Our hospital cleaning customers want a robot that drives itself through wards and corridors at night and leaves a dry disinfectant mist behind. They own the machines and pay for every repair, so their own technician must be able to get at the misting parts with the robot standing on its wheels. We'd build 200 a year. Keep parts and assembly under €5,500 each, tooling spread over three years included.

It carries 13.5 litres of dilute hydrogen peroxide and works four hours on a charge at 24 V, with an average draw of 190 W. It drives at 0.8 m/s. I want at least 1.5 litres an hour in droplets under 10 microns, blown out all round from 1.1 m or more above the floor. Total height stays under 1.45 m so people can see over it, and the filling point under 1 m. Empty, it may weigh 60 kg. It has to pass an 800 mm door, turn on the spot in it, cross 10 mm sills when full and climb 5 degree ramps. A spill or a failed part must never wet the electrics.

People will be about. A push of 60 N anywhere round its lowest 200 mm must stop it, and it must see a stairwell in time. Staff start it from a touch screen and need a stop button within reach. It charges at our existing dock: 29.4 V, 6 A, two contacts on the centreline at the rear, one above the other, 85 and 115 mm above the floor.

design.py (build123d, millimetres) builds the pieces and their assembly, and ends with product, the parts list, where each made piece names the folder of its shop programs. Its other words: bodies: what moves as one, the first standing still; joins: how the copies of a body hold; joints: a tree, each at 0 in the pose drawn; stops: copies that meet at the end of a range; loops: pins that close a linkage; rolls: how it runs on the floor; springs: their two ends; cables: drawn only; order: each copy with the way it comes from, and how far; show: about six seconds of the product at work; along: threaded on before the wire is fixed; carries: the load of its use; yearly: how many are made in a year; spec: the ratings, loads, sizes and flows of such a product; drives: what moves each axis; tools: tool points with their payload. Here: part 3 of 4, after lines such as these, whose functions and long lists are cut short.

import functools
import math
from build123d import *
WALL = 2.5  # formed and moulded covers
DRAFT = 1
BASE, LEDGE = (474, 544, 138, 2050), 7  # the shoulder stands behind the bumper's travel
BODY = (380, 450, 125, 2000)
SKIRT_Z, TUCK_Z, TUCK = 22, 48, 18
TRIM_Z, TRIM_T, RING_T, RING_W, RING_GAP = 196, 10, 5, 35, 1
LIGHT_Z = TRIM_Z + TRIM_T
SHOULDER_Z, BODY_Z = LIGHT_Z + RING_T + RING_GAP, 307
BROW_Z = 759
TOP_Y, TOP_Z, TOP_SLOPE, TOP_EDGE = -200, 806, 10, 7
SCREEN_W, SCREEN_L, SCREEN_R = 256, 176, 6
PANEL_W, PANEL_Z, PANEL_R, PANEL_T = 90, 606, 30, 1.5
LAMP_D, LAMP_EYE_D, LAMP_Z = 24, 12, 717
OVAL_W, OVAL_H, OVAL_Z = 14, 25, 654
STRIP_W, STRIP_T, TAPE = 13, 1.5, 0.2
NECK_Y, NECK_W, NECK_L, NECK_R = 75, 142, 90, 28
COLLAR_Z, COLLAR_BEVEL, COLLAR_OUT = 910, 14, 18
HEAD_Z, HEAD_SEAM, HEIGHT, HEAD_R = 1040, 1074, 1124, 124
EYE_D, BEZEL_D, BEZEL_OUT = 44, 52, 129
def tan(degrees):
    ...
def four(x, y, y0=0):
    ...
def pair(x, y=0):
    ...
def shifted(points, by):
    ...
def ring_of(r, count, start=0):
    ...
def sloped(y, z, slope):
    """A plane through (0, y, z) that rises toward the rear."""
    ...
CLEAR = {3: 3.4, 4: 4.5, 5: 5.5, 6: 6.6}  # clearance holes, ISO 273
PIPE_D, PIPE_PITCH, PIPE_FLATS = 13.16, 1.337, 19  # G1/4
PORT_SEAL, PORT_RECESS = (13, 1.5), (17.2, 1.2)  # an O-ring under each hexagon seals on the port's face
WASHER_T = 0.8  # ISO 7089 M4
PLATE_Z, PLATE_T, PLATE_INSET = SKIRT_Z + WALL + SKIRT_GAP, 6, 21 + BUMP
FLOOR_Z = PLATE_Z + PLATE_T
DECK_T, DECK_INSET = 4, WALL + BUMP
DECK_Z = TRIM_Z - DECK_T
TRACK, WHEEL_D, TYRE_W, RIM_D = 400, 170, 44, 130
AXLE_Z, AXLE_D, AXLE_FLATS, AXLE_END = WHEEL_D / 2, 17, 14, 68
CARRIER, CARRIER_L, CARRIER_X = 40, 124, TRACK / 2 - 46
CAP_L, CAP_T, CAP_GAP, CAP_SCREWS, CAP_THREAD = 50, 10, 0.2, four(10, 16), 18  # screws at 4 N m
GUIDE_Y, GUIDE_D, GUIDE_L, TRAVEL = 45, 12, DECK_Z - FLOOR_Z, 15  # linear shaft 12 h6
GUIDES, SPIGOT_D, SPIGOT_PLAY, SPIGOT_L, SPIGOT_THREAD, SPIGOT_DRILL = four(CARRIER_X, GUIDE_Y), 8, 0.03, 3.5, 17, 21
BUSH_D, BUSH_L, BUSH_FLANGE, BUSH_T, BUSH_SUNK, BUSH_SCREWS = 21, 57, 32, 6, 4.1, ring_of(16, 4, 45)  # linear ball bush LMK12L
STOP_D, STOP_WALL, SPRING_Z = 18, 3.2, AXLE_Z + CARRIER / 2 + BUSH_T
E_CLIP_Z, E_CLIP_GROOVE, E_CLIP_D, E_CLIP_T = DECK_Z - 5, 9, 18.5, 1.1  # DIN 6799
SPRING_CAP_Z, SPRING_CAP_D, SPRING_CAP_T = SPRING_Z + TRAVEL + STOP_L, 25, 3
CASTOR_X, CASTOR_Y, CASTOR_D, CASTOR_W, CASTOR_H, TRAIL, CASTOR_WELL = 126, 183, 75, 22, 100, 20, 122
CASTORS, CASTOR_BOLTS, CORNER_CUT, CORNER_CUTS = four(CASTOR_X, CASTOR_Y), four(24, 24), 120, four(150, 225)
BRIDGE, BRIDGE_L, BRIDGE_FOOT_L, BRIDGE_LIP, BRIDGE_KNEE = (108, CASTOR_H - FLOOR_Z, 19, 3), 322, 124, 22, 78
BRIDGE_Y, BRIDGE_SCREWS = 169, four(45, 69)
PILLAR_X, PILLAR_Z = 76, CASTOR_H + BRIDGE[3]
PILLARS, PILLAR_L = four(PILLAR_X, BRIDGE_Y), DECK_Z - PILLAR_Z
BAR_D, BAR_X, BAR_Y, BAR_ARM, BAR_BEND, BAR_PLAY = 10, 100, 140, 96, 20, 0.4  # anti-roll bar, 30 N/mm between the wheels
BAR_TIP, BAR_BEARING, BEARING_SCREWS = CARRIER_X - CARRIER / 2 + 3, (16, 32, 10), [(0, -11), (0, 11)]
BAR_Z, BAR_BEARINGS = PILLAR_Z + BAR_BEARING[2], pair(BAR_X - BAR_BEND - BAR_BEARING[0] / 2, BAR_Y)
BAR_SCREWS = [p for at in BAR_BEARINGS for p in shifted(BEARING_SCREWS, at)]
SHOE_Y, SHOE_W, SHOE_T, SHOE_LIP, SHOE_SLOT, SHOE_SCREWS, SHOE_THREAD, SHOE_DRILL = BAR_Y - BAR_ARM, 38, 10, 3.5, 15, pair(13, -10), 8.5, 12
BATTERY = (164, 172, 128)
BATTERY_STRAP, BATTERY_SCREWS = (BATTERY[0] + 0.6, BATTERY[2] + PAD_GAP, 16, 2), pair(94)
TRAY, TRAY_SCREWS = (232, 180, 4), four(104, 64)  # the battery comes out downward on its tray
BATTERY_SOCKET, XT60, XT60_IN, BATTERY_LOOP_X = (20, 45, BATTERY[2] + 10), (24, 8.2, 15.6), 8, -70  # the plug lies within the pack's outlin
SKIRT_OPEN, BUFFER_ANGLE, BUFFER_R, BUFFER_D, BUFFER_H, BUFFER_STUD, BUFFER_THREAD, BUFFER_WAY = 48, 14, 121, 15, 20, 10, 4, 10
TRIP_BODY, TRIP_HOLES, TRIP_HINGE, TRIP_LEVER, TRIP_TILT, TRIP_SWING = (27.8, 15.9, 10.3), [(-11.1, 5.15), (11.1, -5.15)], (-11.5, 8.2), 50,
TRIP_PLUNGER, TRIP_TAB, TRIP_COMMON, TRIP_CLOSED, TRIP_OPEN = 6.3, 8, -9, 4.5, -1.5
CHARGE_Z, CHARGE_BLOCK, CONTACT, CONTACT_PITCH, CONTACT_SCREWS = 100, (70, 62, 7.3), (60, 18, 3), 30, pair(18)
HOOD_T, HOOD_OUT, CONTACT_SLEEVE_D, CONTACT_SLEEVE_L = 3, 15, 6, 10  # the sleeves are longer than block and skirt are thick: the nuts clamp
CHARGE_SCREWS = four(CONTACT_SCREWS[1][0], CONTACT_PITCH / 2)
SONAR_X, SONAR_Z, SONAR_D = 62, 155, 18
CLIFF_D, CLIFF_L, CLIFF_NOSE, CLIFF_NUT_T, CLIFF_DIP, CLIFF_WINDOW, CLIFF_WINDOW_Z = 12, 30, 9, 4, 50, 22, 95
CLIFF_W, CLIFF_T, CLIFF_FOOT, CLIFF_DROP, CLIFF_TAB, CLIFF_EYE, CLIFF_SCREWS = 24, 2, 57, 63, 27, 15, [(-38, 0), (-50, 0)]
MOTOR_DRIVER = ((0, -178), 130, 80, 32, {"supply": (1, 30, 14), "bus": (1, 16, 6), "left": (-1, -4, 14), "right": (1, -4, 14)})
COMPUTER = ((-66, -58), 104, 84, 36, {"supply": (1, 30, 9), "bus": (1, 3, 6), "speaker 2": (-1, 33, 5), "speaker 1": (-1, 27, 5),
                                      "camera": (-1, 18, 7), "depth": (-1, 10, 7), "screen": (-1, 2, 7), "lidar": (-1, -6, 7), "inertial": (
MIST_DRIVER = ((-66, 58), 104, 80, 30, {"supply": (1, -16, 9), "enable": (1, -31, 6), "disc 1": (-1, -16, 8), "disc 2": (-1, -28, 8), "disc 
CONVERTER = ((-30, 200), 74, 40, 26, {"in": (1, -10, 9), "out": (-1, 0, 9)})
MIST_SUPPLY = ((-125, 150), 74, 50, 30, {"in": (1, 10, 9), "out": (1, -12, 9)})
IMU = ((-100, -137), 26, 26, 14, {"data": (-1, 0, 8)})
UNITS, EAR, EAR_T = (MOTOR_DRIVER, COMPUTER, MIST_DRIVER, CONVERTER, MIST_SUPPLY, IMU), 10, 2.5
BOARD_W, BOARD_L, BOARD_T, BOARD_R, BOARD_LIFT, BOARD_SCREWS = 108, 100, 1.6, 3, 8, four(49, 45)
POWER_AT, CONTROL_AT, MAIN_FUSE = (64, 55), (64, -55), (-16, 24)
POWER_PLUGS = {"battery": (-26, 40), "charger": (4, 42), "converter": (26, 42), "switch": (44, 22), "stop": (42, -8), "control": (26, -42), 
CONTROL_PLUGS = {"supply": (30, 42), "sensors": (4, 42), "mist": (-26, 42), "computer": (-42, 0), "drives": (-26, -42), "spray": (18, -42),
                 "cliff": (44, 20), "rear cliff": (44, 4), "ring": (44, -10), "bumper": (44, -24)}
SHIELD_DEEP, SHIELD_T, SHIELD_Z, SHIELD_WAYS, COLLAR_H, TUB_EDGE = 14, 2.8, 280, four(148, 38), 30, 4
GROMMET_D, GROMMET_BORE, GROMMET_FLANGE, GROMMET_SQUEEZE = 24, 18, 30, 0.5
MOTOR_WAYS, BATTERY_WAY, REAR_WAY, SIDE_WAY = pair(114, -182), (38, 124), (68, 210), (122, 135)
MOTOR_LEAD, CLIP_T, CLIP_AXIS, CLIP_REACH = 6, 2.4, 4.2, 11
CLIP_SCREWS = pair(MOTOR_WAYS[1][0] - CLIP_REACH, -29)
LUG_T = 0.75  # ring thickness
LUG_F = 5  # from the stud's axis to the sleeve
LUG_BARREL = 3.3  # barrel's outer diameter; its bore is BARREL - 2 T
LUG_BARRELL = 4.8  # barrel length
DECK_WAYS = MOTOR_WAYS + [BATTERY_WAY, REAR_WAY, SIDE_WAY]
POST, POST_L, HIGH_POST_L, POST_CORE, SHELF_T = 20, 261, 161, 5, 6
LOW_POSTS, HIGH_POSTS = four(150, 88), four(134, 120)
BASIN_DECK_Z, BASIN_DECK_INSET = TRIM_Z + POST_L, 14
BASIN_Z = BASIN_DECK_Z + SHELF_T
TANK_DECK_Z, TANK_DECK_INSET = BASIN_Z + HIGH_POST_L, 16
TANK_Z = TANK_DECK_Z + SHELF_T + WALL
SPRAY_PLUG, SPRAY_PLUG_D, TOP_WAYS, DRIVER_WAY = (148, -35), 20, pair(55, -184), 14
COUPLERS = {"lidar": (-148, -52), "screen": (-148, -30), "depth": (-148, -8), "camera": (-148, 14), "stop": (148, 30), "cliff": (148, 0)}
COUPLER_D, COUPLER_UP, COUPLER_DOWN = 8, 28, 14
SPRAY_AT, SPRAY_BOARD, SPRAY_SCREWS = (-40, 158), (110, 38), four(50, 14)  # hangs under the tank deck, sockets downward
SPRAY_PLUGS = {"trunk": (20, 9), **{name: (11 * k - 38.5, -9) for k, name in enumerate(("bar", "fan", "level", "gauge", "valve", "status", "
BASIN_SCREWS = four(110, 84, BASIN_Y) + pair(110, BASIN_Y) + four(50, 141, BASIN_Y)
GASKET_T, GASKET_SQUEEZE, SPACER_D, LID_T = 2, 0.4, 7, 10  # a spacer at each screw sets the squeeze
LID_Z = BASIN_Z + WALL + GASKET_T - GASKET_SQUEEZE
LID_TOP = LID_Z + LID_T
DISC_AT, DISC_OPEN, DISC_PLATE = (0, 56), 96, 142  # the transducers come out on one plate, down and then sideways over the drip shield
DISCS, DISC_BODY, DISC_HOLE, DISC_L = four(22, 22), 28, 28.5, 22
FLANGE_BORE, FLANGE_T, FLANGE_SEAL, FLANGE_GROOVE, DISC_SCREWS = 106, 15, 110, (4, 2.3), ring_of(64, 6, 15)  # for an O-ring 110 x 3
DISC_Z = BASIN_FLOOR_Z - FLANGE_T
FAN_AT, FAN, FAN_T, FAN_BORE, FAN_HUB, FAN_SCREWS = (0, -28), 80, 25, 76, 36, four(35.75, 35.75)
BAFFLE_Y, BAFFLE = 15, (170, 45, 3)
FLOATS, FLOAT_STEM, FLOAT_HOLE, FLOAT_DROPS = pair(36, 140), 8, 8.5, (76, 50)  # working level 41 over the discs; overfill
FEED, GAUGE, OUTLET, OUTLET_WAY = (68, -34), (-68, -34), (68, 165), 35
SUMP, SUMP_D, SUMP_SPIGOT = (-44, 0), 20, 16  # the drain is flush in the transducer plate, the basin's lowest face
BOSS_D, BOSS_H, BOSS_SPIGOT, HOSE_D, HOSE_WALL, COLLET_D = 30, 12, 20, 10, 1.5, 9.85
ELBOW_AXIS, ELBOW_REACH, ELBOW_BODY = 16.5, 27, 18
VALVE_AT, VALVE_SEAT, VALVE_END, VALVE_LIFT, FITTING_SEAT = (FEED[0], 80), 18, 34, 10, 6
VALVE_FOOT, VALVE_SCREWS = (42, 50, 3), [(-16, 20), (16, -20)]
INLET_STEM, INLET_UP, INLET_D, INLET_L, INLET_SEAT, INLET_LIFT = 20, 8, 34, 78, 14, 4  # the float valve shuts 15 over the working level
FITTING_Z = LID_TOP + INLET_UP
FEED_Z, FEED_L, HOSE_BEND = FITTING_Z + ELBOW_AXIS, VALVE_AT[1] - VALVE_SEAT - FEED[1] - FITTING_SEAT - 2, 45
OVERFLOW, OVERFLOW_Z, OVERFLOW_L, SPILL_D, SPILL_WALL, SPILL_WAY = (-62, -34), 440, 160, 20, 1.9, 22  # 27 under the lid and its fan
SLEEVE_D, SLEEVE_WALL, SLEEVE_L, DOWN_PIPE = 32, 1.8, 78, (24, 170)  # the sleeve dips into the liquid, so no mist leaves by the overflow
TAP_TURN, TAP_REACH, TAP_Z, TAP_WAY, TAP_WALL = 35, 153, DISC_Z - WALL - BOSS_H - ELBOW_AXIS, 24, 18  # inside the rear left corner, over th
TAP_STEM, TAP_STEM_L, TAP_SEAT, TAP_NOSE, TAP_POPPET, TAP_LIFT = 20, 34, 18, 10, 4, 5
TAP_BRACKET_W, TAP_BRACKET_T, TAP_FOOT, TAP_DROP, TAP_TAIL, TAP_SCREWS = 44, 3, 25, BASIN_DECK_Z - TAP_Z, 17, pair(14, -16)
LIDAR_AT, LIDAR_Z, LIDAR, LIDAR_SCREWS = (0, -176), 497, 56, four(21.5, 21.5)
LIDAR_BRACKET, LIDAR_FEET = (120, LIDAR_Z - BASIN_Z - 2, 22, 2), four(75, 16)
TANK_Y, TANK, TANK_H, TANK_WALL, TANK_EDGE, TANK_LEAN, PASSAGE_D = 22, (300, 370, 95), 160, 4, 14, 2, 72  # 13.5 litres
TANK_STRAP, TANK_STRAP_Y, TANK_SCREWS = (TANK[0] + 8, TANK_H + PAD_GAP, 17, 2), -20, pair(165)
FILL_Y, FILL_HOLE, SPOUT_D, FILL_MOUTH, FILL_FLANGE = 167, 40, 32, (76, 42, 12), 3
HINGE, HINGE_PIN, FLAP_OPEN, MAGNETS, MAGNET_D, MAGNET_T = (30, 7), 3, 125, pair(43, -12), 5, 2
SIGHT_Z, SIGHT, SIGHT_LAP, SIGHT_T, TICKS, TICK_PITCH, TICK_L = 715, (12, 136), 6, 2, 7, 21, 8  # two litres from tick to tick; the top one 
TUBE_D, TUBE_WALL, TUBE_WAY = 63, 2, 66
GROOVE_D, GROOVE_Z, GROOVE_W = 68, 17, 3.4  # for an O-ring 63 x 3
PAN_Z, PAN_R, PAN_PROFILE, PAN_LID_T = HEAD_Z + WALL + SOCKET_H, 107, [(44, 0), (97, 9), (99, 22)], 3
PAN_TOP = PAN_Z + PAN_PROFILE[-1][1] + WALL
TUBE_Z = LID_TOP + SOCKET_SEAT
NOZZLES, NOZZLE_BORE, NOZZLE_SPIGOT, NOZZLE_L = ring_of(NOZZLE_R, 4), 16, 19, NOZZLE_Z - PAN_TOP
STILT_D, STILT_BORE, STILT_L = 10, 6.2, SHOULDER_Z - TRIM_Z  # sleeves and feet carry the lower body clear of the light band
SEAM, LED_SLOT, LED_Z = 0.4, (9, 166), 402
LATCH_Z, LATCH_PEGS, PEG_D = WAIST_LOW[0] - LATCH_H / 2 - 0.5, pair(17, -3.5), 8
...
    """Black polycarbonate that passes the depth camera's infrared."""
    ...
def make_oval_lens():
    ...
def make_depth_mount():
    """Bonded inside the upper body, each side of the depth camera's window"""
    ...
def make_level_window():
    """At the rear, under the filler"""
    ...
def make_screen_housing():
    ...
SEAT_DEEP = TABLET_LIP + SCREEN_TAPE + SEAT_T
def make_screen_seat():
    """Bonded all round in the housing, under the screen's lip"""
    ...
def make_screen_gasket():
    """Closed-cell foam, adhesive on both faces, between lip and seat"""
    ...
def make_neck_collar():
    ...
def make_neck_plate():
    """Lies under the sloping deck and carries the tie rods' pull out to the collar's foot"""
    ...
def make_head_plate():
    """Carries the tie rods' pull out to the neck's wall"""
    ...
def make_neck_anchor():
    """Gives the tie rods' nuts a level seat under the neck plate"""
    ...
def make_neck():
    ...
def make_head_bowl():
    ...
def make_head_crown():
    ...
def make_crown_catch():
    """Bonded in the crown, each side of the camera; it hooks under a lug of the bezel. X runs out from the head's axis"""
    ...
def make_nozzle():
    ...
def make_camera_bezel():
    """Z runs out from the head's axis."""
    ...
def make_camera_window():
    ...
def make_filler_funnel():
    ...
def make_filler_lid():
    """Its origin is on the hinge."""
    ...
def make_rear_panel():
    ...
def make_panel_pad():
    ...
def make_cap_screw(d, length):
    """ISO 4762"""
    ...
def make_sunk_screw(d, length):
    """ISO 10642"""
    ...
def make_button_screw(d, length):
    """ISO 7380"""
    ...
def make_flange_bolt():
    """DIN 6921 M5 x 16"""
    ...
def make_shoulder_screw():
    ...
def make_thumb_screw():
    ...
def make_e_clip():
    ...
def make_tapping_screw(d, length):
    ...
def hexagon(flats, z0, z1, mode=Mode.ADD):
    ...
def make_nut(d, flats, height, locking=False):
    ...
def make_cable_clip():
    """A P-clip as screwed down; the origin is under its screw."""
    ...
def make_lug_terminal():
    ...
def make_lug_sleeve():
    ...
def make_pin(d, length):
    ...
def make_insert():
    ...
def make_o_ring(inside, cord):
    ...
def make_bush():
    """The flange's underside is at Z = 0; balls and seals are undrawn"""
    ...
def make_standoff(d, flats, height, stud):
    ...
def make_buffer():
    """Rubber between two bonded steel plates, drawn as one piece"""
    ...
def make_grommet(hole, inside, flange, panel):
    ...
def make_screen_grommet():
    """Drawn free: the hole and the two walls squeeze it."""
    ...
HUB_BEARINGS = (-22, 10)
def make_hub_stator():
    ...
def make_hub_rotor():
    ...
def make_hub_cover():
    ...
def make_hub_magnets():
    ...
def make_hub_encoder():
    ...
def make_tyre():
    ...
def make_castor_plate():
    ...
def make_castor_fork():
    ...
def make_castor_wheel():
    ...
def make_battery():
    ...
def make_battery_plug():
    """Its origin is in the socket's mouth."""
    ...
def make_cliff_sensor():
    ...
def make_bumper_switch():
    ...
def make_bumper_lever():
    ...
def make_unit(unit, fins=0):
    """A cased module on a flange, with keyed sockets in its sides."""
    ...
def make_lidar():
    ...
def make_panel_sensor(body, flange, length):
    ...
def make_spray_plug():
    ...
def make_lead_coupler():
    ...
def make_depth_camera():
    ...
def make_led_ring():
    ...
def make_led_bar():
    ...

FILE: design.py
def make_red_lamp():
    with BuildPart() as lamp:
        turned([(0, 2.5), (LAMP_D / 2 - 4, 2.2), (LAMP_D / 2, 1), (LAMP_D / 2, 0), (11, 0), (11, -22), (0, -22)])
        bore(LAMP_EYE_D, 2.5, 1.5, taper=45)  # the lens's sunk middle
    return lamp.part


def make_status_led():
    with BuildPart() as led:
        rod(OVAL_HOLE - 0.2, 0, WALL - 0.2)
        rod(16, -8, 0)
    return led.part


def make_screen_frame():
    with BuildPart() as frame:
        extrude(oblong(SCREEN_W, SCREEN_L, SCREEN_R, grow=-WALL - 0.4), -TABLET_LIP)
        slab(SCREEN_W - 2 * TABLET_IN, SCREEN_L - 2 * TABLET_IN, -TABLET_T, -TABLET_LIP, r=3)
        extrude(oblong(*ACTIVE, grow=1), -3, mode=Mode.SUBTRACT)
    return frame.part


def make_screen_panel():
    with BuildPart() as panel:
        slab(*ACTIVE, -3, 0)
    return panel.part


def make_camera():
    with BuildPart() as camera:
        rod(EYE_D - 6, 0, BOARD_T)
        bore(2.4, 0, BOARD_T, CAMERA_SCREWS)
        slab(14, 14, BOARD_T, 7, LENSES)
        slab(6, 4, BEZEL_IN - BEZEL_FLOOR, 0, [CAMERA_WAY])  # keyed socket
        rod(LENS_D, 7, BEZEL_OUT - BEZEL_FLOOR - 0.3, LENSES)
        bore(8, BEZEL_OUT - BEZEL_FLOOR - 1, BEZEL_OUT, LENSES)
    return camera.part


def make_speaker():
    with BuildPart() as speaker:
        slab(40, 40, -9, 5.8, r=5)
        slab(10, 58, -2, 0, r=4)
        bore(2.4, -2, 0, SPEAKER_EARS)
        turned([(0, 5.8), (17, 5.8), (6, 1.5), (0, 3)], Mode.SUBTRACT)
    return speaker.part


def make_stop_body():
    with BuildPart() as body:
        rod(29.5, 0, 11)
        fillet(body.edges().group_by(Axis.Z)[-1], 1.2)
        rod(22, -13, 0)
        bore(18.2, -5, 11)
    return body.part


def make_stop_head():
    with BuildPart() as head:
        rod(40, 20, 39)
        fillet(head.edges().group_by(Axis.Z)[-1], 9.5)
        rod(18, 0, 20)
    return head.part


def make_stop_contacts():
    with BuildPart() as contacts:
        slab(29.5, 29.5, -19, -13, r=2)
        slab(9.7, 38, -47, -19, pair(5))
        bore(6.5, -47, -45, four(5, 14))
    return contacts.part


def make_power_switch():
    # Its button moves; drawn as one piece
    with BuildPart() as switch:
        turned([(0, 2), (8, 2), (8, 1.4), (8.6, 1.4), (8.6, 2), (11.5, 2), (12.5, 0), (11, 0), (11, -22), (9, -22), (9, -34), (0, -34)])
    return switch.part


# ---- Wet units
def make_transducer():
    with BuildPart() as body:
        turned([(0, -DISC_L), (DISC_BODY / 2, -DISC_L), (DISC_BODY / 2, 0), (15.8, 0), (15.8, 1.5), (18.6, 1.5), (18.6, 0), (20.5, 0), (20.5, 5),
                (19.5, 6), (10, 6), (8, 4), (10, 4), (10, 2.8), (0, 2.8)])  # the top is the disc's retaining ring
    return body.part


def make_float_switch(drop):
    # The float slides on the stem; drawn as one piece
    with BuildPart() as switch:
        rod(FLOAT_STEM, -drop, LID_T + 8)
        hexagon(14, -4, 0)
        rod(24, 3 - drop, 25 - drop)
        rod(12, -drop, 1.5 - drop)
    return switch.part


def port_hexagon():
    """Under a G1/4 stud that stands on Z = 0, with a recess for its O-ring."""
    hexagon(PIPE_FLATS, -5.5, 0)
    d, deep = PORT_RECESS
    turned([(PIPE_D / 2, 0), (d / 2, 0), (d / 2, -deep), (PIPE_D / 2, -deep)], Mode.SUBTRACT)


def make_level_sensor():
    with BuildPart() as sensor:
        turned([(0, BOSS_H + 10), (5, BOSS_H + 5), (5, 10), (PIPE_D / 2, 10), (PIPE_D / 2, 0), (6, 0), (6, -16), (0, -16)])
        port_hexagon()
    return sensor.part


def make_valve_body():
    """Stands on its foot, with a push-in port at each end."""
    with BuildPart() as valve:
        slab(*VALVE_FOOT[:2], LID_TOP - FEED_Z, LID_TOP - FEED_Z + VALVE_FOOT[2], r=4)
        bore(CLEAR[4], LID_TOP - FEED_Z, 0, VALVE_SCREWS)
        slab(24, 24, LID_TOP - FEED_Z, 12, r=3)
        rod(18, -VALVE_END, VALVE_END, on=ALONG_Y)
        slab(26, 24, 12, 48, r=4, on=Plane.YZ)  # coil
        bore(6, -VALVE_SEAT, VALVE_SEAT, on=ALONG_Y)
        for s in (-1, 1):
            bore(COLLET_D, s * VALVE_SEAT, s * VALVE_END, on=ALONG_Y)
        bore(9.06, -6, 26 + VALVE_LIFT, on=Plane.YZ)
    return valve.part


def make_valve_plunger():
    with BuildPart() as plunger:
        rod(9, -6, 26, on=Plane.YZ)
    return plunger.part


def make_feed_hose():
    """From the valve up to the tank; its origin is the valve's middle."""
    run, rise = OUTLET[1] - VALVE_AT[1], TANK_Z - BOSS_H - FITTING_SEAT - FEED_Z
    with BuildPart() as hose:
        with BuildLine(Plane.YZ) as path:
            FilletPolyline((VALVE_SEAT, 0), (run, 0), (run, rise), radius=HOSE_BEND)
        with BuildSketch(ALONG_Y.offset(VALVE_SEAT)):
            Circle(HOSE_D / 2)
            Circle(HOSE_D / 2 - HOSE_WALL, mode=Mode.SUBTRACT)
        sweep(path=path.line)
    return hose.part


def make_feed_fitting():
    with BuildPart() as fitting:
        rod(PIPE_D, 0, 8)
        port_hexagon()
        rod(16.8, -24, -5.5)
        bore(7.5, -FITTING_SEAT, 8)
        bore(COLLET_D, -24, -FITTING_SEAT)
    return fitting.part


def make_float_valve_body():
    """The lid's underside is at Z = 0."""
    cage, top = INLET_D / 2, LID_T + INLET_UP
    with BuildPart() as body:
        turned([(3, top - 10), (PIPE_D / 2, top - 10), (PIPE_D / 2, top), (INLET_STEM / 2, top), (INLET_STEM / 2, 0), (cage, 0), (cage, -INLET_L), (10, -INLET_L),
                (10, 2 - INLET_L), (cage - 1.5, 2 - INLET_L), (cage - 1.5, -5), (5, -5), (5, -INLET_SEAT), (3, -INLET_SEAT)])
        pocket(8, 8, 6 - INLET_L, -8, ring_of(cage, 2, 90))  # windows in the cage
    return body.part


def make_float_valve_float():
    """Its rubber face rises against the seat."""
    with BuildPart() as part:
        rod(INLET_D - 3.6, 2 - INLET_L, -INLET_SEAT - INLET_LIFT)
    return part.part


def make_elbow():
    """Its body swivels on the tightened stud; drawn as one piece"""
    out = Plane((0, 0, -ELBOW_AXIS), (1, 0, 0), (0, 1, 0))
    with BuildPart() as elbow:
        rod(PIPE_D, 0, 7)
        port_hexagon()
        slab(ELBOW_BODY + 1, ELBOW_BODY, -ELBOW_AXIS - ELBOW_BODY / 2 - 0.5, -5.5, r=4)
        rod(ELBOW_BODY, 0, ELBOW_REACH, on=out)
        bore(7.5, -ELBOW_AXIS - 4, 7)
        bore(7, 0, FITTING_SEAT, on=out)
        bore(COLLET_D, FITTING_SEAT, ELBOW_REACH, on=out)
    return elbow.part


def make_tap_body():
    """A coupling's socket; its origin is on the bracket's face, and Y runs outward."""
    with BuildPart() as tap:
        rod(TAP_STEM, -TAP_STEM_L, 0, on=ALONG_Y)
        rod(TAP_STEM + 6, 0, TAP_NOSE, on=ALONG_Y)
        bore(12, 2 - TAP_POPPET, TAP_NOSE, on=ALONG_Y)  # takes the insert of the drain hose
        bore(7, -TAP_SEAT, 0, on=ALONG_Y)
        bore(TAP_STEM - 4, 2 - TAP_SEAT, -TAP_POPPET, on=ALONG_Y)
        bore(COLLET_D, -TAP_STEM_L, -TAP_SEAT, on=ALONG_Y)
    return tap.part


def make_tap_plug():
    """The poppet, which only the insert pushes off its seat; its spring is undrawn"""
    with BuildPart() as plug:
        rod(8.5, -TAP_POPPET - 3, -TAP_POPPET, on=ALONG_Y)
        for size in ((TAP_STEM - 4.2, 1.5), (1.5, TAP_STEM - 4.2)):
            slab(*size, -TAP_POPPET - 3, -TAP_POPPET - 1, on=ALONG_Y)  # guide fins
    return plug.part


def make_fan_frame():
    with BuildPart() as frame:
        slab(FAN, FAN, 0, 4, r=4)
        slab(FAN, FAN, FAN_T - 4, FAN_T, r=4)
        rod(FAN - 0.4, 0, FAN_T)
        rod(8, 0, FAN_T, FAN_SCREWS)
        bore(FAN_BORE, 0, FAN_T)
        bore(CLEAR[4], 0, FAN_T, FAN_SCREWS)
        rod(FAN_HUB, 0, 3)
        rod(8, 3, 16)
        with Locations((0, 0, 1.5)), PolarLocations((FAN_BORE + FAN_HUB) / 4, 4):
            Box((FAN_BORE - FAN_HUB) / 2 + 2, 3.5, 3)
    return frame.part


def make_fan_rotor():
    with BuildPart() as rotor:
        with Locations((0, 0, 14)), PolarLocations((FAN_BORE + FAN_HUB) / 4 - 3, 7):
            Box((FAN_BORE - FAN_HUB) / 2 + 2, 20, 1.2, rotation=(45, 0, 0))
        rod(FAN_HUB, 3.2, FAN_T - 0.5)
        bore(8.1, 3.2, 16)
    return rotor.part


# ---- Assembly
def placed(points, z, down=False, on=Location()):
    return [on * Location((x, y, z), (180 * down, 0, 0)) for x, y in points]


def many(name, count, first=1):
    return [f"{name}-{k}" for k in range(first, first + count)]


HUBS = [Plane((s * TRACK / 2, 0, AXLE_Z), (0, 1, 0), (s, 0, 0)).location for s in (-1, 1)]
CASTOR_HOLES = [p for at in CASTORS for p in shifted(CASTOR_BOLTS, at)]
MAST, HATCH_AT, DOCK = Pos(0, NECK_Y), HATCH_PLANE.location, on_skirt(0, CHARGE_Z)
BRIDGES = [Location((0, s * BRIDGE_Y, FLOOR_Z), 180 * (s < 0)) for s in (-1, 1)]
CLIPS = [(x, -BRIDGE_Y - y) for x, y in CLIP_SCREWS]
SLEEVE_END = CHARGE_BLOCK[2] - CONTACT_SLEEVE_L
LUGS = [place * Rot(Z=180) for place in placed(CHARGE_SCREWS[::2], SLEEVE_END - WASHER_T, True, DOCK)]
LOCK_WASHERS = [place * Pos(Z=LUG_T * (k % 2 == 0)) for k, place in enumerate(placed(CHARGE_SCREWS, SLEEVE_END - WASHER_T, True, DOCK))]
SHOES = [Location((x, y, AXLE_Z), 180 * (x < 0)) for x, y in pair(CARRIER_X - CARRIER / 2, SHOE_Y)]
SPRAY_BOARD_AT = Location((*SPRAY_AT, TANK_DECK_Z - BOARD_LIFT), (180, 0, 0))
EYE = Pos(0, NECK_Y, HEAD_SEAM) * Plane.XZ.location
FLAP = FILL_PLANE.location * Pos(0, *HINGE)
STOP = TOP_PLANE.location * Pos(*STOP_AT)
FEED_VALVE, ATOMISER = Pos(*VALVE_AT, FEED_Z), Pos(*DISC_AT, DISC_Z)
DRAIN_PORT, FEED_PORT = DRAIN_LINE * Pos(Z=TAP_Z + ELBOW_AXIS), Pos(*FEED, FITTING_Z) * Rot(Y=180)
OUTLET_PORT, GAUGE_PORT = placed([OUTLET, GAUGE], TANK_Z - BOSS_H)


def on_front(z, out=0):
    return FRONT.location * Pos(0, z, out)


def sag(x):
    """How far a bowed wall falls back at x from its middle."""
    return x * x / (2 * BODY[3])


if __name__ == "__main__":
    m6x16, m4x8, m3x6, m4_nut = make_cap_screw(6, 16), make_cap_screw(4, 8), make_cap_screw(3, 6), make_nut(4, 7, 3.2, True)
    cover_screw, small_screw, insert = make_tapping_screw(3.5, 13), make_tapping_screw(2.2, 6.5), make_insert()
    socket, pad, m4x10 = make_mist_socket(), make_strap_pad(), make_cap_screw(4, 10)
    washer, elbow = tube(9, 2.35, WASHER_T), make_elbow()
    slant = math.hypot(1, tan(DRAFT))

    def each(places, part):
        return [place * part for place in places]

    assembly = Compound(children=[
        Pos(Z=PLATE_Z) * make_base_plate(),  # Base plate-1
        *each(BRIDGES, make_castor_bridge()),  # Castor bridge
        *each(placed(BRIDGE_FEET, FLOOR_Z + BRIDGE[3]), make_cap_screw(5, 8)),  # Bridge screw
        *each(placed(CASTORS, CASTOR_H), make_castor_plate()),  # Castor plate
        *each(placed(CASTORS, CASTOR_H), make_castor_fork()),  # Castor fork
        *each(placed(CASTORS, CASTOR_H), make_castor_wheel()),  # Castor wheel
        *each(placed(CASTOR_HOLES, CASTOR_H - 2, True), make_cap_screw(6, 14)),  # Castor screw
        *each(placed(CASTOR_HOLES, PILLAR_Z), make_nut(6, 10, 5.2, True)),  # Castor nut
        *each([Location((x, y, PILLAR_Z), 180 * (x < 0)) for x, y in CLIPS], make_cable_clip()),  # Cable clip
        *each(placed(CLIPS, PILLAR_Z + CLIP_T), make_cap_screw(4, 12)),  # Clip screw
        *each(placed(CLIPS, CASTOR_H, True), m4_nut),  # Clip nut
        *each(placed(PILLARS, PILLAR_Z), make_chassis_pillar()),  # Chassis pillar
        *each(placed(PILLARS, CASTOR_H, True), m6x16),  # Pillar screw
        *each(HUBS, make_hub_stator()),  # Hub stator
        *each(HUBS, make_hub_encoder()),  # Hub encoder
        *each(HUBS, make_hub_rotor()),  # Hub rotor
        *each(HUBS, make_hub_magnets()),  # Hub magnets
        *each(HUBS, make_hub_cover()),  # Hub cover
        *each(HUBS, make_tyre()),  # Tyre
        *each([hub * Pos(Z=z) for hub in HUBS for z in HUB_BEARINGS], tube(22.8, 2.9, 10)),  # Hub bearing inner
        *each([hub * Pos(Z=z) for hub in HUBS for z in HUB_BEARINGS], tube(35, 6.05, 10)),  # Hub bearing outer
        *each(placed(pair(CARRIER_X), AXLE_Z), make_wheel_carrier()),  # Wheel carrier
        *each(placed(pair(CARRIER_X), AXLE_Z - AXLE_FLATS / 2 - CAP_T), make_axle_cap()),  # Axle cap
        *each(placed([p for at in pair(CARRIER_X) for p in shifted(CAP_SCREWS, at)], AXLE_Z - AXLE_FLATS / 2 - CAP_T, True), make_cap_screw(6, 25)),  # Axle screw
        *each(placed(GUIDES, SPRING_Z - BUSH_T), make_bush()),  # Guide bush
        *each(placed([p for at in GUIDES for p in shifted(BUSH_SCREWS, at)], SPRING_Z - BUSH_SUNK), m4x10),  # Bush screw
        *each(placed(GUIDES, FLOOR_Z), make_guide_post()),  # Guide post
        *each(placed(GUIDES, SPRING_Z + TRAVEL) + placed(GUIDES, FLOOR_Z), make_end_stop()),  # End stop
        *each(placed(GUIDES, SPRING_Z), make_wheel_spring()),  # Wheel spring
        *each(placed(GUIDES, SPRING_CAP_Z), make_spring_cap()),  # Spring cap
        *each(placed(GUIDES, E_CLIP_Z), make_e_clip()),  # Cap clip
        *each(placed(GUIDES, PLATE_Z, True) + placed(GUIDES, TRIM_Z), make_flange_bolt()),  # Guide screw
        Pos(0, BAR_Y, BAR_Z) * make_roll_bar(),  # Roll bar-1
        *each(placed(BAR_BEARINGS, BAR_Z) + placed(BAR_BEARINGS, BAR_Z, True), make_bar_bearing()),  # Bar bearing
        *each(placed(BAR_SCREWS, BAR_Z + BAR_BEARING[2]), washer),  # Bearing washer
        *each(placed(BAR_SCREWS, BAR_Z + BAR_BEARING[2] + WASHER_T), make_cap_screw(4, 30)),  # Bearing screw
        *each(placed(BAR_SCREWS, CASTOR_H, True), m4_nut),  # Bearing nut
        *each(SHOES, make_bar_shoe()),  # Bar shoe
        *each([place for shoe in SHOES for place in placed(SHOE_SCREWS, -SHOE_T, True, shoe * Plane.YZ.location)], make_cap_screw(4, 16)),  # Shoe screw
        Location((0, 0, PLATE_Z), (180, 0, 0)) * make_battery_tray(),  # Battery tray-1
        *each(placed(TRAY_SCREWS, PLATE_Z - TRAY[2], True), make_sunk_screw(5, 10)),  # Tray screw
        Pos(Z=PLATE_Z) * make_battery(),  # Battery-1
        Pos(Z=PLATE_Z) * Pos(BATTERY_SOCKET) * make_battery_plug(),  # Battery plug-1
        Pos(Z=PLATE_Z + BATTERY[2]) * pad,  # Strap pad-1
        Pos(Z=PLATE_Z) * make_battery_strap(),  # Battery strap-1
        *each(placed(BATTERY_SCREWS, PLATE_Z + BATTERY_STRAP[3]), make_cap_screw(4, 6)),  # Battery screw
        Pos(Z=DECK_Z) * make_chassis_deck(),  # Chassis deck-1
        *each(placed(PILLARS, TRIM_Z), m6x16),  # Deck screw
        *each(placed(DECK_WAYS, TRIM_Z), make_grommet(GROMMET_D, GROMMET_BORE, GROMMET_FLANGE, DECK_T)),  # Deck grommet
        *each(CLIFF_BRACKETS, make_cliff_bracket()),  # Cliff bracket
        *each([place for bracket in CLIFF_BRACKETS for place in placed(CLIFF_SCREWS, -CLIFF_T, True, bracket)], washer),  # Cliff washer
        *each([place for bracket in CLIFF_BRACKETS for place in placed(CLIFF_SCREWS, -CLIFF_T - WASHER_T, True, bracket)], m4x8),  # Cliff screw
        *each(CLIFFS, make_cliff_sensor()),  # Cliff sensor
        *each([place * Pos(Z=z) for place in CLIFFS for z in (0, -CLIFF_T - CLIFF_NUT_T)], make_nut(CLIFF_D, 17, CLIFF_NUT_T)),  # Cliff nut
        *each(TRIPS, make_bumper_switch()),  # Bumper switch
        *each(TRIPS, make_bumper_lever()),  # Bumper lever
        *each(placed(TRIP_SCREWS, DECK_Z - TRIP_BODY[2], True), make_cap_screw(3, 14)),  # Switch screw
        Pos(*MOTOR_DRIVER[0], TRIM_Z) * make_unit(MOTOR_DRIVER, 14),  # Motor driver-1
        Pos(*COMPUTER[0], TRIM_Z) * make_unit(COMPUTER, 11),  # Computer-1
        Pos(*MIST_DRIVER[0], TRIM_Z) * make_unit(MIST_DRIVER, 11),  # Atomiser driver-1
        Pos(*CONVERTER[0], TRIM_Z) * make_unit(CONVERTER, 7),  # Converter-1
        Pos(*MIST_SUPPLY[0], TRIM_Z) * make_unit(MIST_SUPPLY, 7),  # Atomiser converter-1
        Pos(*IMU[0], TRIM_Z) * make_unit(IMU),  # Inertial unit-1
        *each(placed(UNIT_SCREWS, TRIM_Z + EAR_T), m3x6),  # Unit screw
        *each(placed(STANDOFFS, TRIM_Z) + placed(TANK_DECK_TAPS[3], TANK_DECK_Z, True), make_standoff(3, 5.5, BOARD_LIFT, 5)),  # Board standoff
        Pos(*POWER_AT, TRIM_Z + BOARD_LIFT) * make_power_board(),  # Power board-1
        Pos(*CONTROL_AT, TRIM_Z + BOARD_LIFT) * make_control_board(),  # Control board-1
        SPRAY_BOARD_AT * make_spray_board(),  # Spray board-1
        *each(placed(STANDOFFS, TRIM_Z + BOARD_LIFT + BOARD_T) + placed(SPRAY_SCREWS, BOARD_T, on=SPRAY_BOARD_AT), m3x6),  # Board screw
        Pos(Z=SHIELD_Z) * make_drip_shield(),  # Drip shield-1
        Pos(*DOWN_PIPE, SKIRT_Z) * make_down_pipe(),  # Down pipe-1
        *each(placed(LOW_POSTS, TRIM_Z), make_post_sleeve()),  # Post sleeve
        *each(placed(SHIELD_WAYS, SHIELD_Z - SHIELD_DEEP), make_cable_collar()),  # Cable collar
        *each(placed(LOW_POSTS, TRIM_Z), make_frame_post()),  # Frame post
        *each(placed(HIGH_POSTS, BASIN_Z), make_upper_post()),  # Upper post
        *each(placed(LOW_POSTS, DECK_Z, True) + placed(HIGH_POSTS, BASIN_DECK_Z, True) + placed(LOW_POSTS, BASIN_Z), m6x16),  # Post screw
        Pos(Z=BASIN_DECK_Z) * make_basin_deck(),  # Basin deck-1
        *each(placed(TOP_WAYS, TANK_Z - WALL), make_grommet(GROMMET_D, GROMMET_BORE, GROMMET_FLANGE, SHELF_T)),  # Frame grommet
        Pos(*SPRAY_PLUG, BASIN_Z) * make_spray_plug(),  # Spray connector-1
        Pos(*SPRAY_PLUG, BASIN_DECK_Z - 3) * make_nut(SPRAY_PLUG_D, 24, 3),  # Spray connector nut-1
        *each(placed(COUPLERS.values(), BASIN_Z), make_lead_coupler()),  # Lead coupler
        *each(placed(COUPLERS.values(), BASIN_DECK_Z - 3), make_nut(COUPLER_D, 11, 3)),  # Coupler nut
        Pos(Z=BASIN_Z) * make_basin(),  # Basin-1
        Pos(*OVERFLOW, OVERFLOW_Z - OVERFLOW_L) * make_overflow_pipe(),  # Overflow pipe-1
        *each(placed(DISCS, 0, on=ATOMISER), make_transducer()),  # Transducer
        *each(placed(DISCS, 2.8, on=ATOMISER), make_pin(20, 1.2)),  # Ceramic disc
        *each(placed(DISCS, 0.75, on=ATOMISER), make_o_ring(32, 2)),  # Transducer seal
        *each(placed(DISCS, -WALL, True, ATOMISER), make_nut(DISC_BODY, 34, 6)),  # Transducer nut
        Pos(Z=BASIN_Z + WALL - GASKET_SQUEEZE / 2) * make_basin_gasket(),  # Basin gasket-1

        *each(placed(BASIN_SCREWS, BASIN_Z + WALL), tube(SPACER_D, 1.35, GASKET_T - GASKET_SQUEEZE)),  # Gasket spacer
        ATOMISER * make_transducer_flange(),  # Transducer flange-1
        *each(placed(DISC_SCREWS, 0, True, ATOMISER), insert),  # Flange insert
        ATOMISER * Pos(Z=FLANGE_GROOVE[1] / 2) * make_o_ring(FLANGE_SEAL, 3),  # Flange seal-1
        ATOMISER * Pos(Z=-WALL) * make_transducer_plate(),  # Transducer plate-1
        ATOMISER * Pos(*SUMP, -WALL) * make_drain_boss(),  # Drain boss-1
        *each(placed(DISC_SCREWS, -WALL, True, ATOMISER), make_thumb_screw()),  # Transducer screw
        Pos(Z=LID_Z) * make_basin_lid(),  # Basin lid-1
        Location((0, BAFFLE_Y + BAFFLE[2], LID_Z - BAFFLE[1] / 2), (90, 0, 0)) * make_baffle(),  # Baffle-1
        Pos(*OVERFLOW, LID_Z - SLEEVE_L) * make_dip_sleeve(),  # Dip sleeve-1
        *each(placed(BASIN_SCREWS, LID_TOP), washer),  # Lid washer
        *each(placed(BASIN_SCREWS, LID_TOP + WASHER_T), make_cap_screw(4, 20)),  # Lid screw
        Pos(*FAN_AT, LID_TOP) * make_fan_frame(),  # Fan frame-1
        Pos(*FAN_AT, LID_TOP) * make_fan_rotor(),  # Fan rotor-1
        *each(placed(shifted(FAN_SCREWS, FAN_AT), LID_TOP + FAN_T), make_cap_screw(4, 35)),  # Fan screw
        Pos(*FLOATS[0], LID_Z) * make_float_switch(FLOAT_DROPS[0]),  # Level float-1
        Pos(*FLOATS[1], LID_Z) * make_float_switch(FLOAT_DROPS[1]),  # Overfill float-1
        *each(placed(FLOATS, LID_TOP), make_nut(FLOAT_STEM, 13, 4)),  # Float nut
        Pos(*FEED, LID_Z) * make_float_valve_body(),  # Float valve body-1
        Pos(*FEED, LID_Z) * make_float_valve_float(),  # Float valve float-1
        Pos(*FEED, LID_TOP) * make_nut(INLET_STEM, 26, 6),  # Float valve nut-1
        FEED_PORT * elbow,  # Feed elbow-1
        Pos(*FEED, FEED_Z) * ALONG_Y.offset(FITTING_SEAT).location * make_feed_tube(),  # Feed tube-1
        FEED_VALVE * make_valve_body(),  # Valve body-1
        FEED_VALVE * make_valve_plunger(),  # Valve plunger-1
        *each(placed(shifted(VALVE_SCREWS, VALVE_AT), LID_TOP + VALVE_FOOT[2]), make_cap_screw(4, 12)),  # Valve screw
        FEED_VALVE * make_feed_hose(),  # Feed hose-1
        OUTLET_PORT * make_feed_fitting(),  # Feed fitting-1
        *each([port * Pos(Z=-PORT_RECESS[1] / 2) for port in (DRAIN_PORT, FEED_PORT, OUTLET_PORT, GAUGE_PORT)], make_o_ring(*PORT_SEAL)),  # Port seal
        DRAIN_PORT * elbow,  # Drain elbow-1
        DRAIN_LINE * Pos(0, FITTING_SEAT, TAP_Z) * ALONG_Y.location * make_drain_tube(),  # Drain tube-1
        TAP * Pos(Z=TAP_DROP) * make_tap_bracket(),  # Tap bracket-1
        *each(placed(TAP_FEET, BASIN_DECK_Z - TAP_BRACKET_T, True), m4x8),  # Tap screw
        TAP * make_tap_body(),  # Tap body-1
        TAP * make_tap_plug(),  # Tap plug-1
        TAP * ALONG_Y.offset(-TAP_BRACKET_T - 5).location * make_nut(TAP_STEM, 26, 5),  # Tap nut-1
        MAST * Pos(Z=LID_TOP) * socket,  # Mist socket-1
        MAST * Location((0, 0, PAN_Z), (180, 0, 0)) * socket,  # Mist socket-2
        *each([MAST * Pos(Z=LID_TOP + GROOVE_Z), MAST * Pos(Z=PAN_Z - GROOVE_Z)], make_o_ring(TUBE_D, 3)),  # Tube seal
        MAST * Pos(Z=TUBE_Z) * make_mist_tube(),  # Mist tube-1
        Pos(*LIDAR_AT, BASIN_Z) * make_lidar_bracket(),  # Lidar bracket-1
        Pos(*LIDAR_AT, LIDAR_Z) * make_lidar(),  # Lidar-1
        *each(placed(shifted(LIDAR_SCREWS, LIDAR_AT), LIDAR_Z - LIDAR_BRACKET[3], True), make_cap_screw(3, 8)),  # Lidar screw
        *each(placed(shifted(LIDAR_FEET, LIDAR_AT), BASIN_Z + LIDAR_BRACKET[3]), m4x8),  # Bracket screw
        Pos(Z=TANK_DECK_Z) * make_tank_deck(),  # Tank deck-1
        *each(placed(HIGH_POSTS, TANK_Z - WALL), make_sunk_screw(6, 20)),  # Tank deck screw
        Location() * make_waist_band(),  # Waist band-1
        MAST * Pos(Z=TANK_Z) * make_tank(),  # Tank-1
        *each(placed([OUTLET, GAUGE], TANK_Z), make_tank_boss()),  # Tank boss
        GAUGE_PORT * make_level_sensor(),  # Tank level sensor-1
        Pos(0, FILL_Y, TANK_Z + TANK_H) * make_grommet(FILL_HOLE, SPOUT_D - 0.6, FILL_HOLE + 6, TANK_WALL),  # Filler grommet-1
        Pos(0, TANK_STRAP_Y, TANK_Z + TANK_H) * pad,  # Strap pad-2
        Pos(0, TANK_STRAP_Y, TANK_Z) * make_tank_strap(),  # Tank strap-1
        *each(placed(STRAP_FEET, TANK_Z + TANK_STRAP[3]), make_cap_screw(4, 12)),  # Strap screw
        Location() * make_skirt(),  # Skirt-1
        *each(SKIRT_BLOCKS, make_skirt_block()),  # Skirt block
        *each(placed(BUFFERS, DECK_Z - BUFFER_H), insert),  # Skirt insert
        *each(placed(BUFFERS, DECK_Z - BUFFER_H), make_buffer()),  # Skirt buffer
        *each(placed(BUFFERS, TRIM_Z), washer),  # Skirt washer
        *each(placed(BUFFERS, TRIM_Z + WASHER_T), m4x8),  # Skirt screw
        DOCK * make_charge_block(),  # Charge block-1
        *each(placed([(0, -CONTACT_PITCH / 2), (0, CONTACT_PITCH / 2)], CHARGE_BLOCK[2], on=DOCK), make_charge_contact()),  # Charge contact
        *each(placed(CHARGE_SCREWS, CHARGE_BLOCK[2] + CONTACT[2], on=DOCK), make_sunk_screw(3, 20)),  # Contact screw
        *each(placed(CHARGE_SCREWS, SLEEVE_END, on=DOCK), tube(CONTACT_SLEEVE_D, 1.4, CONTACT_SLEEVE_L)),  # Contact sleeve
        *each(placed(CHARGE_SCREWS, SLEEVE_END, True, DOCK), tube(9, 2.9, WASHER_T)),  # Contact washer
        *each(LUGS, make_lug_terminal()),  # Ring terminal
        *each(LUGS, make_lug_sleeve()),  # Terminal sleeve
        *each(LOCK_WASHERS, tube(6.2, 1.55, WASHER_T)),  # Lock washer
        *each([place * Pos(Z=WASHER_T) for place in LOCK_WASHERS], make_nut(3, 5.5, 2.4, True)),  # Contact nut
        *each([on_skirt(x, SONAR_Z) for x in (-SONAR_X, SONAR_X)], make_panel_sensor(SONAR_D, 24, 18)),  # Ultrasonic sensor
        on_skirt(0, SONAR_Z) * make_panel_sensor(SONAR_D, 22, 18),  # Docking sensor-1
        *each([on_skirt(x, SONAR_Z) * Pos(Z=-WALL - 4.1) for x in (-SONAR_X, SONAR_X, 0)], make_nut(SONAR_D, 24, 4)),  # Sensor nut
        Pos(Z=TRIM_Z) * make_black_trim(),  # Black trim-1
        Pos(Z=LIGHT_Z) * make_light_band(),  # Light band-1
        Pos(Z=LIGHT_Z) * make_led_ring(),  # LED ring-1
        Location() * make_lower_body_left(),  # Lower body left-1
        Location() * make_lower_body_right(),  # Lower body right-1
        *each(LOW_BLOCKS, make_lower_block()),  # Lower block
        *each(SIDE_FORKS, make_side_fork()),  # Side fork
        *each(FRONT_FORKS, make_front_fork()),  # Front fork
        *each(placed(STUDS, TRIM_Z), make_shoulder_screw()),  # Cover stud
        *each(placed(STUDS, TRIM_Z), tube(STILT_D, (STILT_D - STILT_BORE) / 2, STILT_L)),  # Stud sleeve
        *each(COVER_SCREWS, make_button_screw(4, 10)),  # Cover screw
        *each(HIGH_BLOCKS, make_upper_block()),  # Upper block
        *each([place * Rot(X=180) for place in HIGH_BLOCKS] + placed(spots(LOW_BLOCKS), TRIM_Z, True) + [place * BLOCK_FACE.location for place in LOW_BLOCKS], insert),  # Block insert
        *each(placed(spots(LOW_BLOCKS), DECK_Z, True), make_cap_screw(4, 10)),  # Lower body screw
        *each(placed(spots(HIGH_BLOCKS), TANK_DECK_Z, True), make_cap_screw(4, 16)),  # Upper body screw
        on_front(BODY_Z * slant, TAPE) * Rot(Z=180) * make_light_strip(),  # Light strip-1
        on_front(LED_Z, TAPE) * make_led_bar(),  # LED bar-1
        on_front(LATCH_Z) * make_latch_block(),  # Latch block-1
        HATCH_AT * make_rear_panel(),  # Rear panel-1
        *each([HATCH_AT * Location((u, v, -WALL - sag(u) - 0.04), 180 * (u < 0)) for u, v in HATCH_SCREWS], make_panel_pad()),  # Panel pad
        *each(placed(HATCH_SCREWS, WALL, on=HATCH_AT), cover_screw),  # Panel screw
        STOP * make_stop_body(),  # Stop button body-1
        STOP * make_stop_head(),  # Stop button head-1
        STOP * Pos(Z=-WALL - 6) * make_nut(22, 27, 6),  # Stop button nut-1
        STOP * make_stop_contacts(),  # Stop button contacts-1
        HATCH_AT * Pos(*SWITCH_AT, HATCH_T) * make_power_switch(),  # Power switch-1
        HATCH_AT * Pos(*SWITCH_AT, HATCH_T - HATCH_WALL - 3) * make_nut(22, 25, 3),  # Power switch nut-1
        *each(placed(SPEAKERS, HATCH_T - HATCH_WALL - 6, on=HATCH_AT), make_speaker()),  # Speaker
        *each(placed([p for at in SPEAKERS for p in shifted(SPEAKER_EARS, at)], HATCH_T - HATCH_WALL - 8, True, HATCH_AT), small_screw),  # Speaker screw
        Location() * make_upper_body(),  # Upper body-1
        on_front(BROW_Z * slant, TAPE) * make_sensor_panel(),  # Sensor panel-1
        on_front(OVAL_Z * slant, TAPE / 2) * make_oval_lens(),  # Oval lens-1
        on_front(OVAL_Z, -WALL) * make_status_led(),  # Status LED-1
        on_front(LAMP_Z, TAPE + PANEL_T) * make_red_lamp(),  # Red lamp-1
        on_front(LAMP_Z, -WALL - sag(14) - 3) * make_nut(22, 25, 3),  # Red lamp nut-1
        Location() * make_depth_mount(),  # Depth mount-1
        DEPTH_PLANE.location * make_depth_camera(),  # Depth camera-1
        *each(placed(DEPTH_SCREWS, -DEPTH[2] - DEPTH_MOUNT_T, True, DEPTH_PLANE.location), m3x6),  # Depth screw
        REAR.location * Pos(0, SIGHT_Z, TAPE / 2) * make_level_window(),  # Level window-1
        Location() * make_screen_housing(),  # Screen housing-1
        *each(placed(SCREEN_SCREWS, -WALL, True, TOP_PLANE.location), cover_screw),  # Screen screw
        TOP_PLANE.location * Pos(*SCREEN_WAY, WALL - GROMMET_SQUEEZE) * make_screen_grommet(),  # Screen grommet-1
        SCREEN_PLANE.location * Pos(Z=-SEAT_DEEP) * make_screen_seat(),  # Screen seat-1
        SCREEN_PLANE.location * Pos(Z=SEAT_T - SEAT_DEEP) * make_screen_gasket(),  # Screen gasket-1
        SCREEN_PLANE.location * make_screen_frame(),  # Screen frame-1
        SCREEN_PLANE.location * make_screen_panel(),  # Screen panel-1
        Location() * make_filler_funnel(),  # Filler funnel-1
        FLAP * make_filler_lid(),  # Filler lid-1
        FLAP * Location((-30, 0, 0), (0, 90, 0)) * make_pin(HINGE_PIN, 60),  # Hinge pin-1
        *each([place for z in (FILL_FLANGE - MAGNET_T, FILL_FLANGE) for place in placed(MAGNETS, z, on=FILL_PLANE.location)], make_pin(MAGNET_D, MAGNET_T)),  # Lid magnet
        Location() * make_neck_collar(),  # Neck collar-1
        MAST * Pos(Z=COLLAR_Z) * make_neck(),  # Neck-1
        *each(placed(pair(TIE_X), ANCHOR_Z, on=MAST), make_neck_anchor()),  # Neck anchor
        sloped(NECK_Y, top_height(NECK_Y), TOP_SLOPE).location * Pos(0, -0.7, -WALL - SPREADER_T) * make_neck_plate(),  # Neck plate-1
        MAST * Pos(Z=HEAD_Z + WALL) * make_head_plate(),  # Head plate-1
        *each(placed(TIES, ANCHOR_Z - 7 + TIE_L, on=MAST), make_pin(4, -TIE_L)),  # Tie rod
        *each(placed(TIES, ANCHOR_Z, True, MAST) + placed(TIES, HEAD_Z + WALL + SPREADER_T, on=MAST), m4_nut),  # Tie nut
        MAST * make_head_bowl(),  # Head bowl-1
        MAST * make_head_crown(),  # Head crown-1
        *each([MAST * Rot(Z=turn - 90) for turn in CATCH_TURNS], make_crown_catch()),  # Crown catch
        *each(placed(HEAD_SCREWS, HEAD_SEAM - WALL, True, MAST), make_tapping_screw(2.9, 9.5)),  # Head screw
        MAST * Pos(Z=PAN_Z) * make_manifold_pan(),  # Manifold pan-1
        MAST * Pos(Z=PAN_TOP) * make_manifold_lid(),  # Manifold lid-1
        *each(placed(NOZZLES, PAN_TOP + PAN_LID_T, on=MAST), make_manifold_pad()),  # Manifold pad
        *each(placed(NOZZLES, PAN_TOP, on=MAST), make_nozzle()),  # Nozzle
        EYE * make_camera_bezel(),  # Camera bezel-1
        EYE * Pos(Z=BEZEL_FLOOR) * make_camera(),  # Camera-1
        *each(placed(CAMERA_SCREWS, BEZEL_FLOOR + BOARD_T, on=EYE), small_screw),  # Camera screw
        EYE * Pos(Z=BEZEL_OUT - EYE_T) * make_camera_window(),  # Camera window-1
    ])


# ---- Harness: twin wires and sheathed multicore cables, with keyed plugs
def course(corners, radius):
    """Points and directions along straight runs with a round bend at each corner."""
    points = [Vector(p) for p in corners]
    runs = [b - a for a, b in zip(points, points[1:])]
    setbacks = [0] + [radius * tan(a.get_angle(b) / 2) for a, b in zip(runs, runs[1:])] + [0]
    room = [min(1, (run.length - 0.5) / (a + b)) for run, a, b in zip(runs, setbacks, setbacks[1:])]
    marks = [(points[0], runs[0])]
    for k in range(1, len(runs)):
        setback = setbacks[k] * min(room[k - 1:k + 1])
        marks += [(points[k] - runs[k - 1].normalized() * setback, runs[k - 1]), (points[k] + runs[k].normalized() * setback, runs[k])]
    return [(p, way.normalized()) for p, way in marks + [(points[-1], runs[-1])]]


def lead(d, colour, *corners, carried_by="frame", bend=5):
    """A cable with bends of so many diameters; its first bend moves with carried_by."""
    return [{"d": d, "finish": f"{colour} plastic", "through": [[carried_by if k < 3 else "frame", list(p), list(way)] for k, (p, way) in enumerate(course(corners, bend * d))]}]


def twin(d, colour, *corners, pins=(1, 0, 0)):
    """A wire and its black return, side by side; pins is the way that they lie in an upright plug at the end."""
    marks = course(corners, 7 * d)
    before, wires = marks[-1][1], ([], [])
    aside = Vector(pins if abs(before.Z) > 0.7 else (0, 1, 0)) * d / 2
    for p, way in reversed(marks):
        aside, before = aside - (before + way) * (aside.dot(way) / (1 + before.dot(way))), way
        for wire, point in zip(wires, (p + aside, p - aside)):
            wire.insert(0, ["frame", list(point), list(way)])
    return [{"d": d, "finish": f"{shade} plastic", "through": wire} for shade, wire in zip((colour, "black"), wires)]


def riser(at, z0, z1):
    return [(*at, z0), (*at, z1)]


def power(name, z, x=0):
    """Down from height z into a plug of the power board."""
    return riser(shifted([POWER_PLUGS[name]], (POWER_AT[0] + x, POWER_AT[1]))[0], z, TRIM_Z + BOARD_LIFT + BOARD_T)


def control(name, z, x=0):
    return riser(shifted([CONTROL_PLUGS[name]], (CONTROL_AT[0] + x, CONTROL_AT[1]))[0], z, TRIM_Z + BOARD_LIFT + BOARD_T)


def port(unit, name, out, drop=None):
    """Into a socket on a unit's side, from so far out, after coming down from the height drop."""
    centre, w, _, h, sockets = unit
    side, along, _ = sockets[name]
    face, y, z = centre[0] + side * w / 2, centre[1] + along, TRIM_Z + h / 2 + 1
    return [(face + side * out, y, drop)] * bool(drop) + [(face + side * out, y, z), (face, y, z)]


def behind(place, depth, run):
    """Out of the back of a part."""
    return [(place * Pos(Z=-z)).position for z in (depth, depth + run)]


def lanes(at, count):
    return shifted(ring_of(5, count), at)


REAR_LANES, SIDE_LANES, LEFT_LANES, RIGHT_LANES = lanes(REAR_WAY, 5), lanes(SIDE_WAY, 4), lanes(TOP_WAYS[0], 4), lanes(TOP_WAYS[1], 2)
DATA_LANES = dict(zip(("lidar", "screen", "depth", "camera"), shifted([(0, y) for y in (-10, -3, 4, 10)], SHIELD_WAYS[0])))
DISC_LANES, SPEAKER_LANES = shifted([(5, -2), (3, -8), (-3, 9), (4, 5)], SHIELD_WAYS[2]), shifted([(-4, -8), (-9, -1)], SHIELD_WAYS[2])


def through_shield(at, top=320):
    """Down through a collar of the drip shield."""
    return riser(at, top, SHIELD_Z - SHIELD_DEEP - 6)


def from_trip(k, common=False):
    """Off the closed or the common tab of a bumper switch, and inward."""
    x, y = TRIP_BODY[0] / 2 + TRIP_TAB, -TRIP_BODY[1] / 2 - TRIP_TAB
    way = [(TRIP_COMMON, y), (TRIP_COMMON, y - 20)] if common else [(x, TRIP_CLOSED), (x + 9, TRIP_CLOSED), (x + 9, y - 25)]
    return [(TRIPS[k] * Pos(*at)).position for at in way]


def from_cliff(k):
    """Out of a cliff sensor's back, and inward under its bracket."""
    start, bend = behind(CLIFFS[k], CLIFF_L - CLIFF_NOSE, 16)
    return [start, bend, bend - Plane(CLIFF_BRACKETS[k]).x_dir * 40]


def spray(name, z):
    """Up from height z into a plug of the spray board."""
    x, y, plug = (SPRAY_BOARD_AT * Pos(*SPRAY_PLUGS[name], BOARD_T)).position
    return riser((x, y), z, plug)


def onto(coupler, z):
    return riser(COUPLERS[coupler], z, BASIN_Z + COUPLER_UP)


def under(coupler, z):
    return riser(COUPLERS[coupler], BASIN_Z - COUPLER_DOWN, z)


BATTERY_LOOP = [(BATTERY_SOCKET[0] + XT60_IN - XT60[0], BATTERY_SOCKET[1]), (BATTERY_LOOP_X, BATTERY_SOCKET[1]), (BATTERY_LOOP_X, BATTERY_WAY[1]), BATTERY_WAY]
HARNESS = [
    # battery, with a loop that lets the pack down clear of the base plate before it is unplugged; dock and supplies
    twin(4.5, "red", *[(*at, PLATE_Z + BATTERY_SOCKET[2]) for at in BATTERY_LOOP], (*BATTERY_WAY, 249), *power("battery", 249)),
    *[lead(3, colour, *behind(LUGS[k] * Pos(Z=LUG_BARREL / 2) * Rot(Y=-90), LUG_F - 0.8 + LUG_BARRELL, 40 - 8 * k), *riser(REAR_LANES[4 - k], 140, 228), *power("charger", 228, 2 - 4 * k))
      for k, colour in enumerate(("red", "black"))],
    twin(3.6, "red", *port(MOTOR_DRIVER, "supply", 35, 251)[::-1], *power("drives", 251)),
    twin(2.2, "red", *port(MIST_SUPPLY, "in", 24, 247)[::-1], *power("mist", 247)),
    twin(2.2, "orange", *port(MIST_SUPPLY, "out", 18, 239)[::-1], *port(MIST_DRIVER, "supply", 18, 239)),
    lead(3, "red", *power("control", 228)[::-1], *control("supply", 228)),
    twin(2.2, "red", *port(CONVERTER, "in", 42)[::-1], (90, 150, 225), *power("converter", 232)),

    twin(2.2, "yellow", *port(CONVERTER, "out", 18, 255)[::-1], *port(COMPUTER, "supply", 18, 255)),
    # hub motors: phases, Halls and encoder, with a bight for the suspension
    *[lead(MOTOR_LEAD, "black", (s * (TRACK / 2 - AXLE_END), 0, AXLE_Z), *riser((s * 110, 0), AXLE_Z, 170), (MOTOR_WAYS[s > 0][0], -105, PILLAR_Z + CLIP_AXIS), (*MOTOR_WAYS[s > 0], PILLAR_Z + CLIP_AXIS),
           *port(MOTOR_DRIVER, side, MOTOR_WAYS[1][0] - MOTOR_DRIVER[1] / 2), carried_by=f"{side} carrier") for s, side in ((-1, "left"), (1, "right"))],
    # stop button and power switch
    lead(4.5, "yellow", *behind(STOP, 47, 17), (-95, -45, 807), (-78, -145, 801), *riser(LEFT_LANES[2], 798, 566), (60, -75, 566), *onto("stop", 566)),
    lead(4.5, "yellow", *under("stop", 246), *power("stop", 246)),
    twin(2.2, "red", *behind(HATCH_AT * Pos(*SWITCH_AT, HATCH_T), 34, 12), (106, 187, 420), (122, 70, 380), *riser((146, 44), 340, 237), *power("switch", 237), pins=(0, 1, 0)),
    # control board
    lead(2.5, "grey", *control("computer", 233)[::-1], *port(COMPUTER, "bus", 16, 233)),
    lead(2.5, "grey", *control("drives", 236)[::-1], *port(MOTOR_DRIVER, "bus", 19, 236)),
    lead(2.5, "grey", *control("mist", 230)[::-1], *port(MIST_DRIVER, "enable", 14, 230)),
    *[lead(2.5, "grey", *behind(on_skirt(k * SONAR_X, SONAR_Z), 18, 17), *riser(REAR_LANES[1 - k], 161 - 5 * k, 236), (79 + 4 * k, 110, 236), (79 + 4 * k, 12, 236), *control("sensors", 236, 4 * k))
      for k in (-1, 0, 1)],
    lead(3.5, "grey", *under("cliff", 400), *riser((141, -30), 320, 250), *control("cliff", 250)),
    *[lead(2.5, "grey", *from_cliff(k), *way, *riser(SIDE_LANES[k], 148, 254), (4 * k + 118, -20, 254), *control("rear cliff", 254, 3 * k - 7.5))
      for k, way in ((2, [(-90, 138, 148)]), (3, []))],
    # bumper: the front pair of switches and the rear pair each make one closed loop
    *[lead(1.6, "orange", *from_trip(k, True), *[(*at, 176) for at in pair(135, y)], *from_trip(k + 1, True)[::-1]) for k, y in ((0, -150), (2, 190))],
    *[lead(1.6, "orange", *from_trip(k), *riser((x, y - 6), 170, 259), *control("bumper", 259, 2 * k - 3)) for k, (x, y) in enumerate(MOTOR_WAYS)],
    *[lead(1.6, "orange", *from_trip(k), *way, *riser(SIDE_LANES[3 - k], 160, 259), (SIDE_LANES[3 - k][0], -70, 259), *control("bumper", 259, 2 * k - 3))
      for k, way in ((2, [(-100, 146, 160)]), (3, []))],
    twin(1.4, "white", *behind(Pos(BASE[0] / 2, 0, LIGHT_Z + RING_T / 2) * Rot(Y=90), RING_W + 1.5, 20), (150, -62, 226), *control("ring", 226), pins=(0, 1, 0)),
    lead(7, "grey", *riser(SPRAY_PLUG, BASIN_Z - 16, 240), (120, -90, 240), *control("spray", 240)),
    # transducers: each lead hangs in a drip loop before it rises to its collar
    *[twin(1.8, "yellow", *behind(ATOMISER * Pos(*at), DISC_L, 48 + 6 * (at[0] > 0)), (-85, lane[1], 290 - 6 * (at[0] > 0)), (-112, lane[1], 322), *through_shield(lane, 322),
           *port(MIST_DRIVER, f"disc {k}", 24)) for k, (at, lane) in enumerate(zip(DISCS, DISC_LANES), 1)],
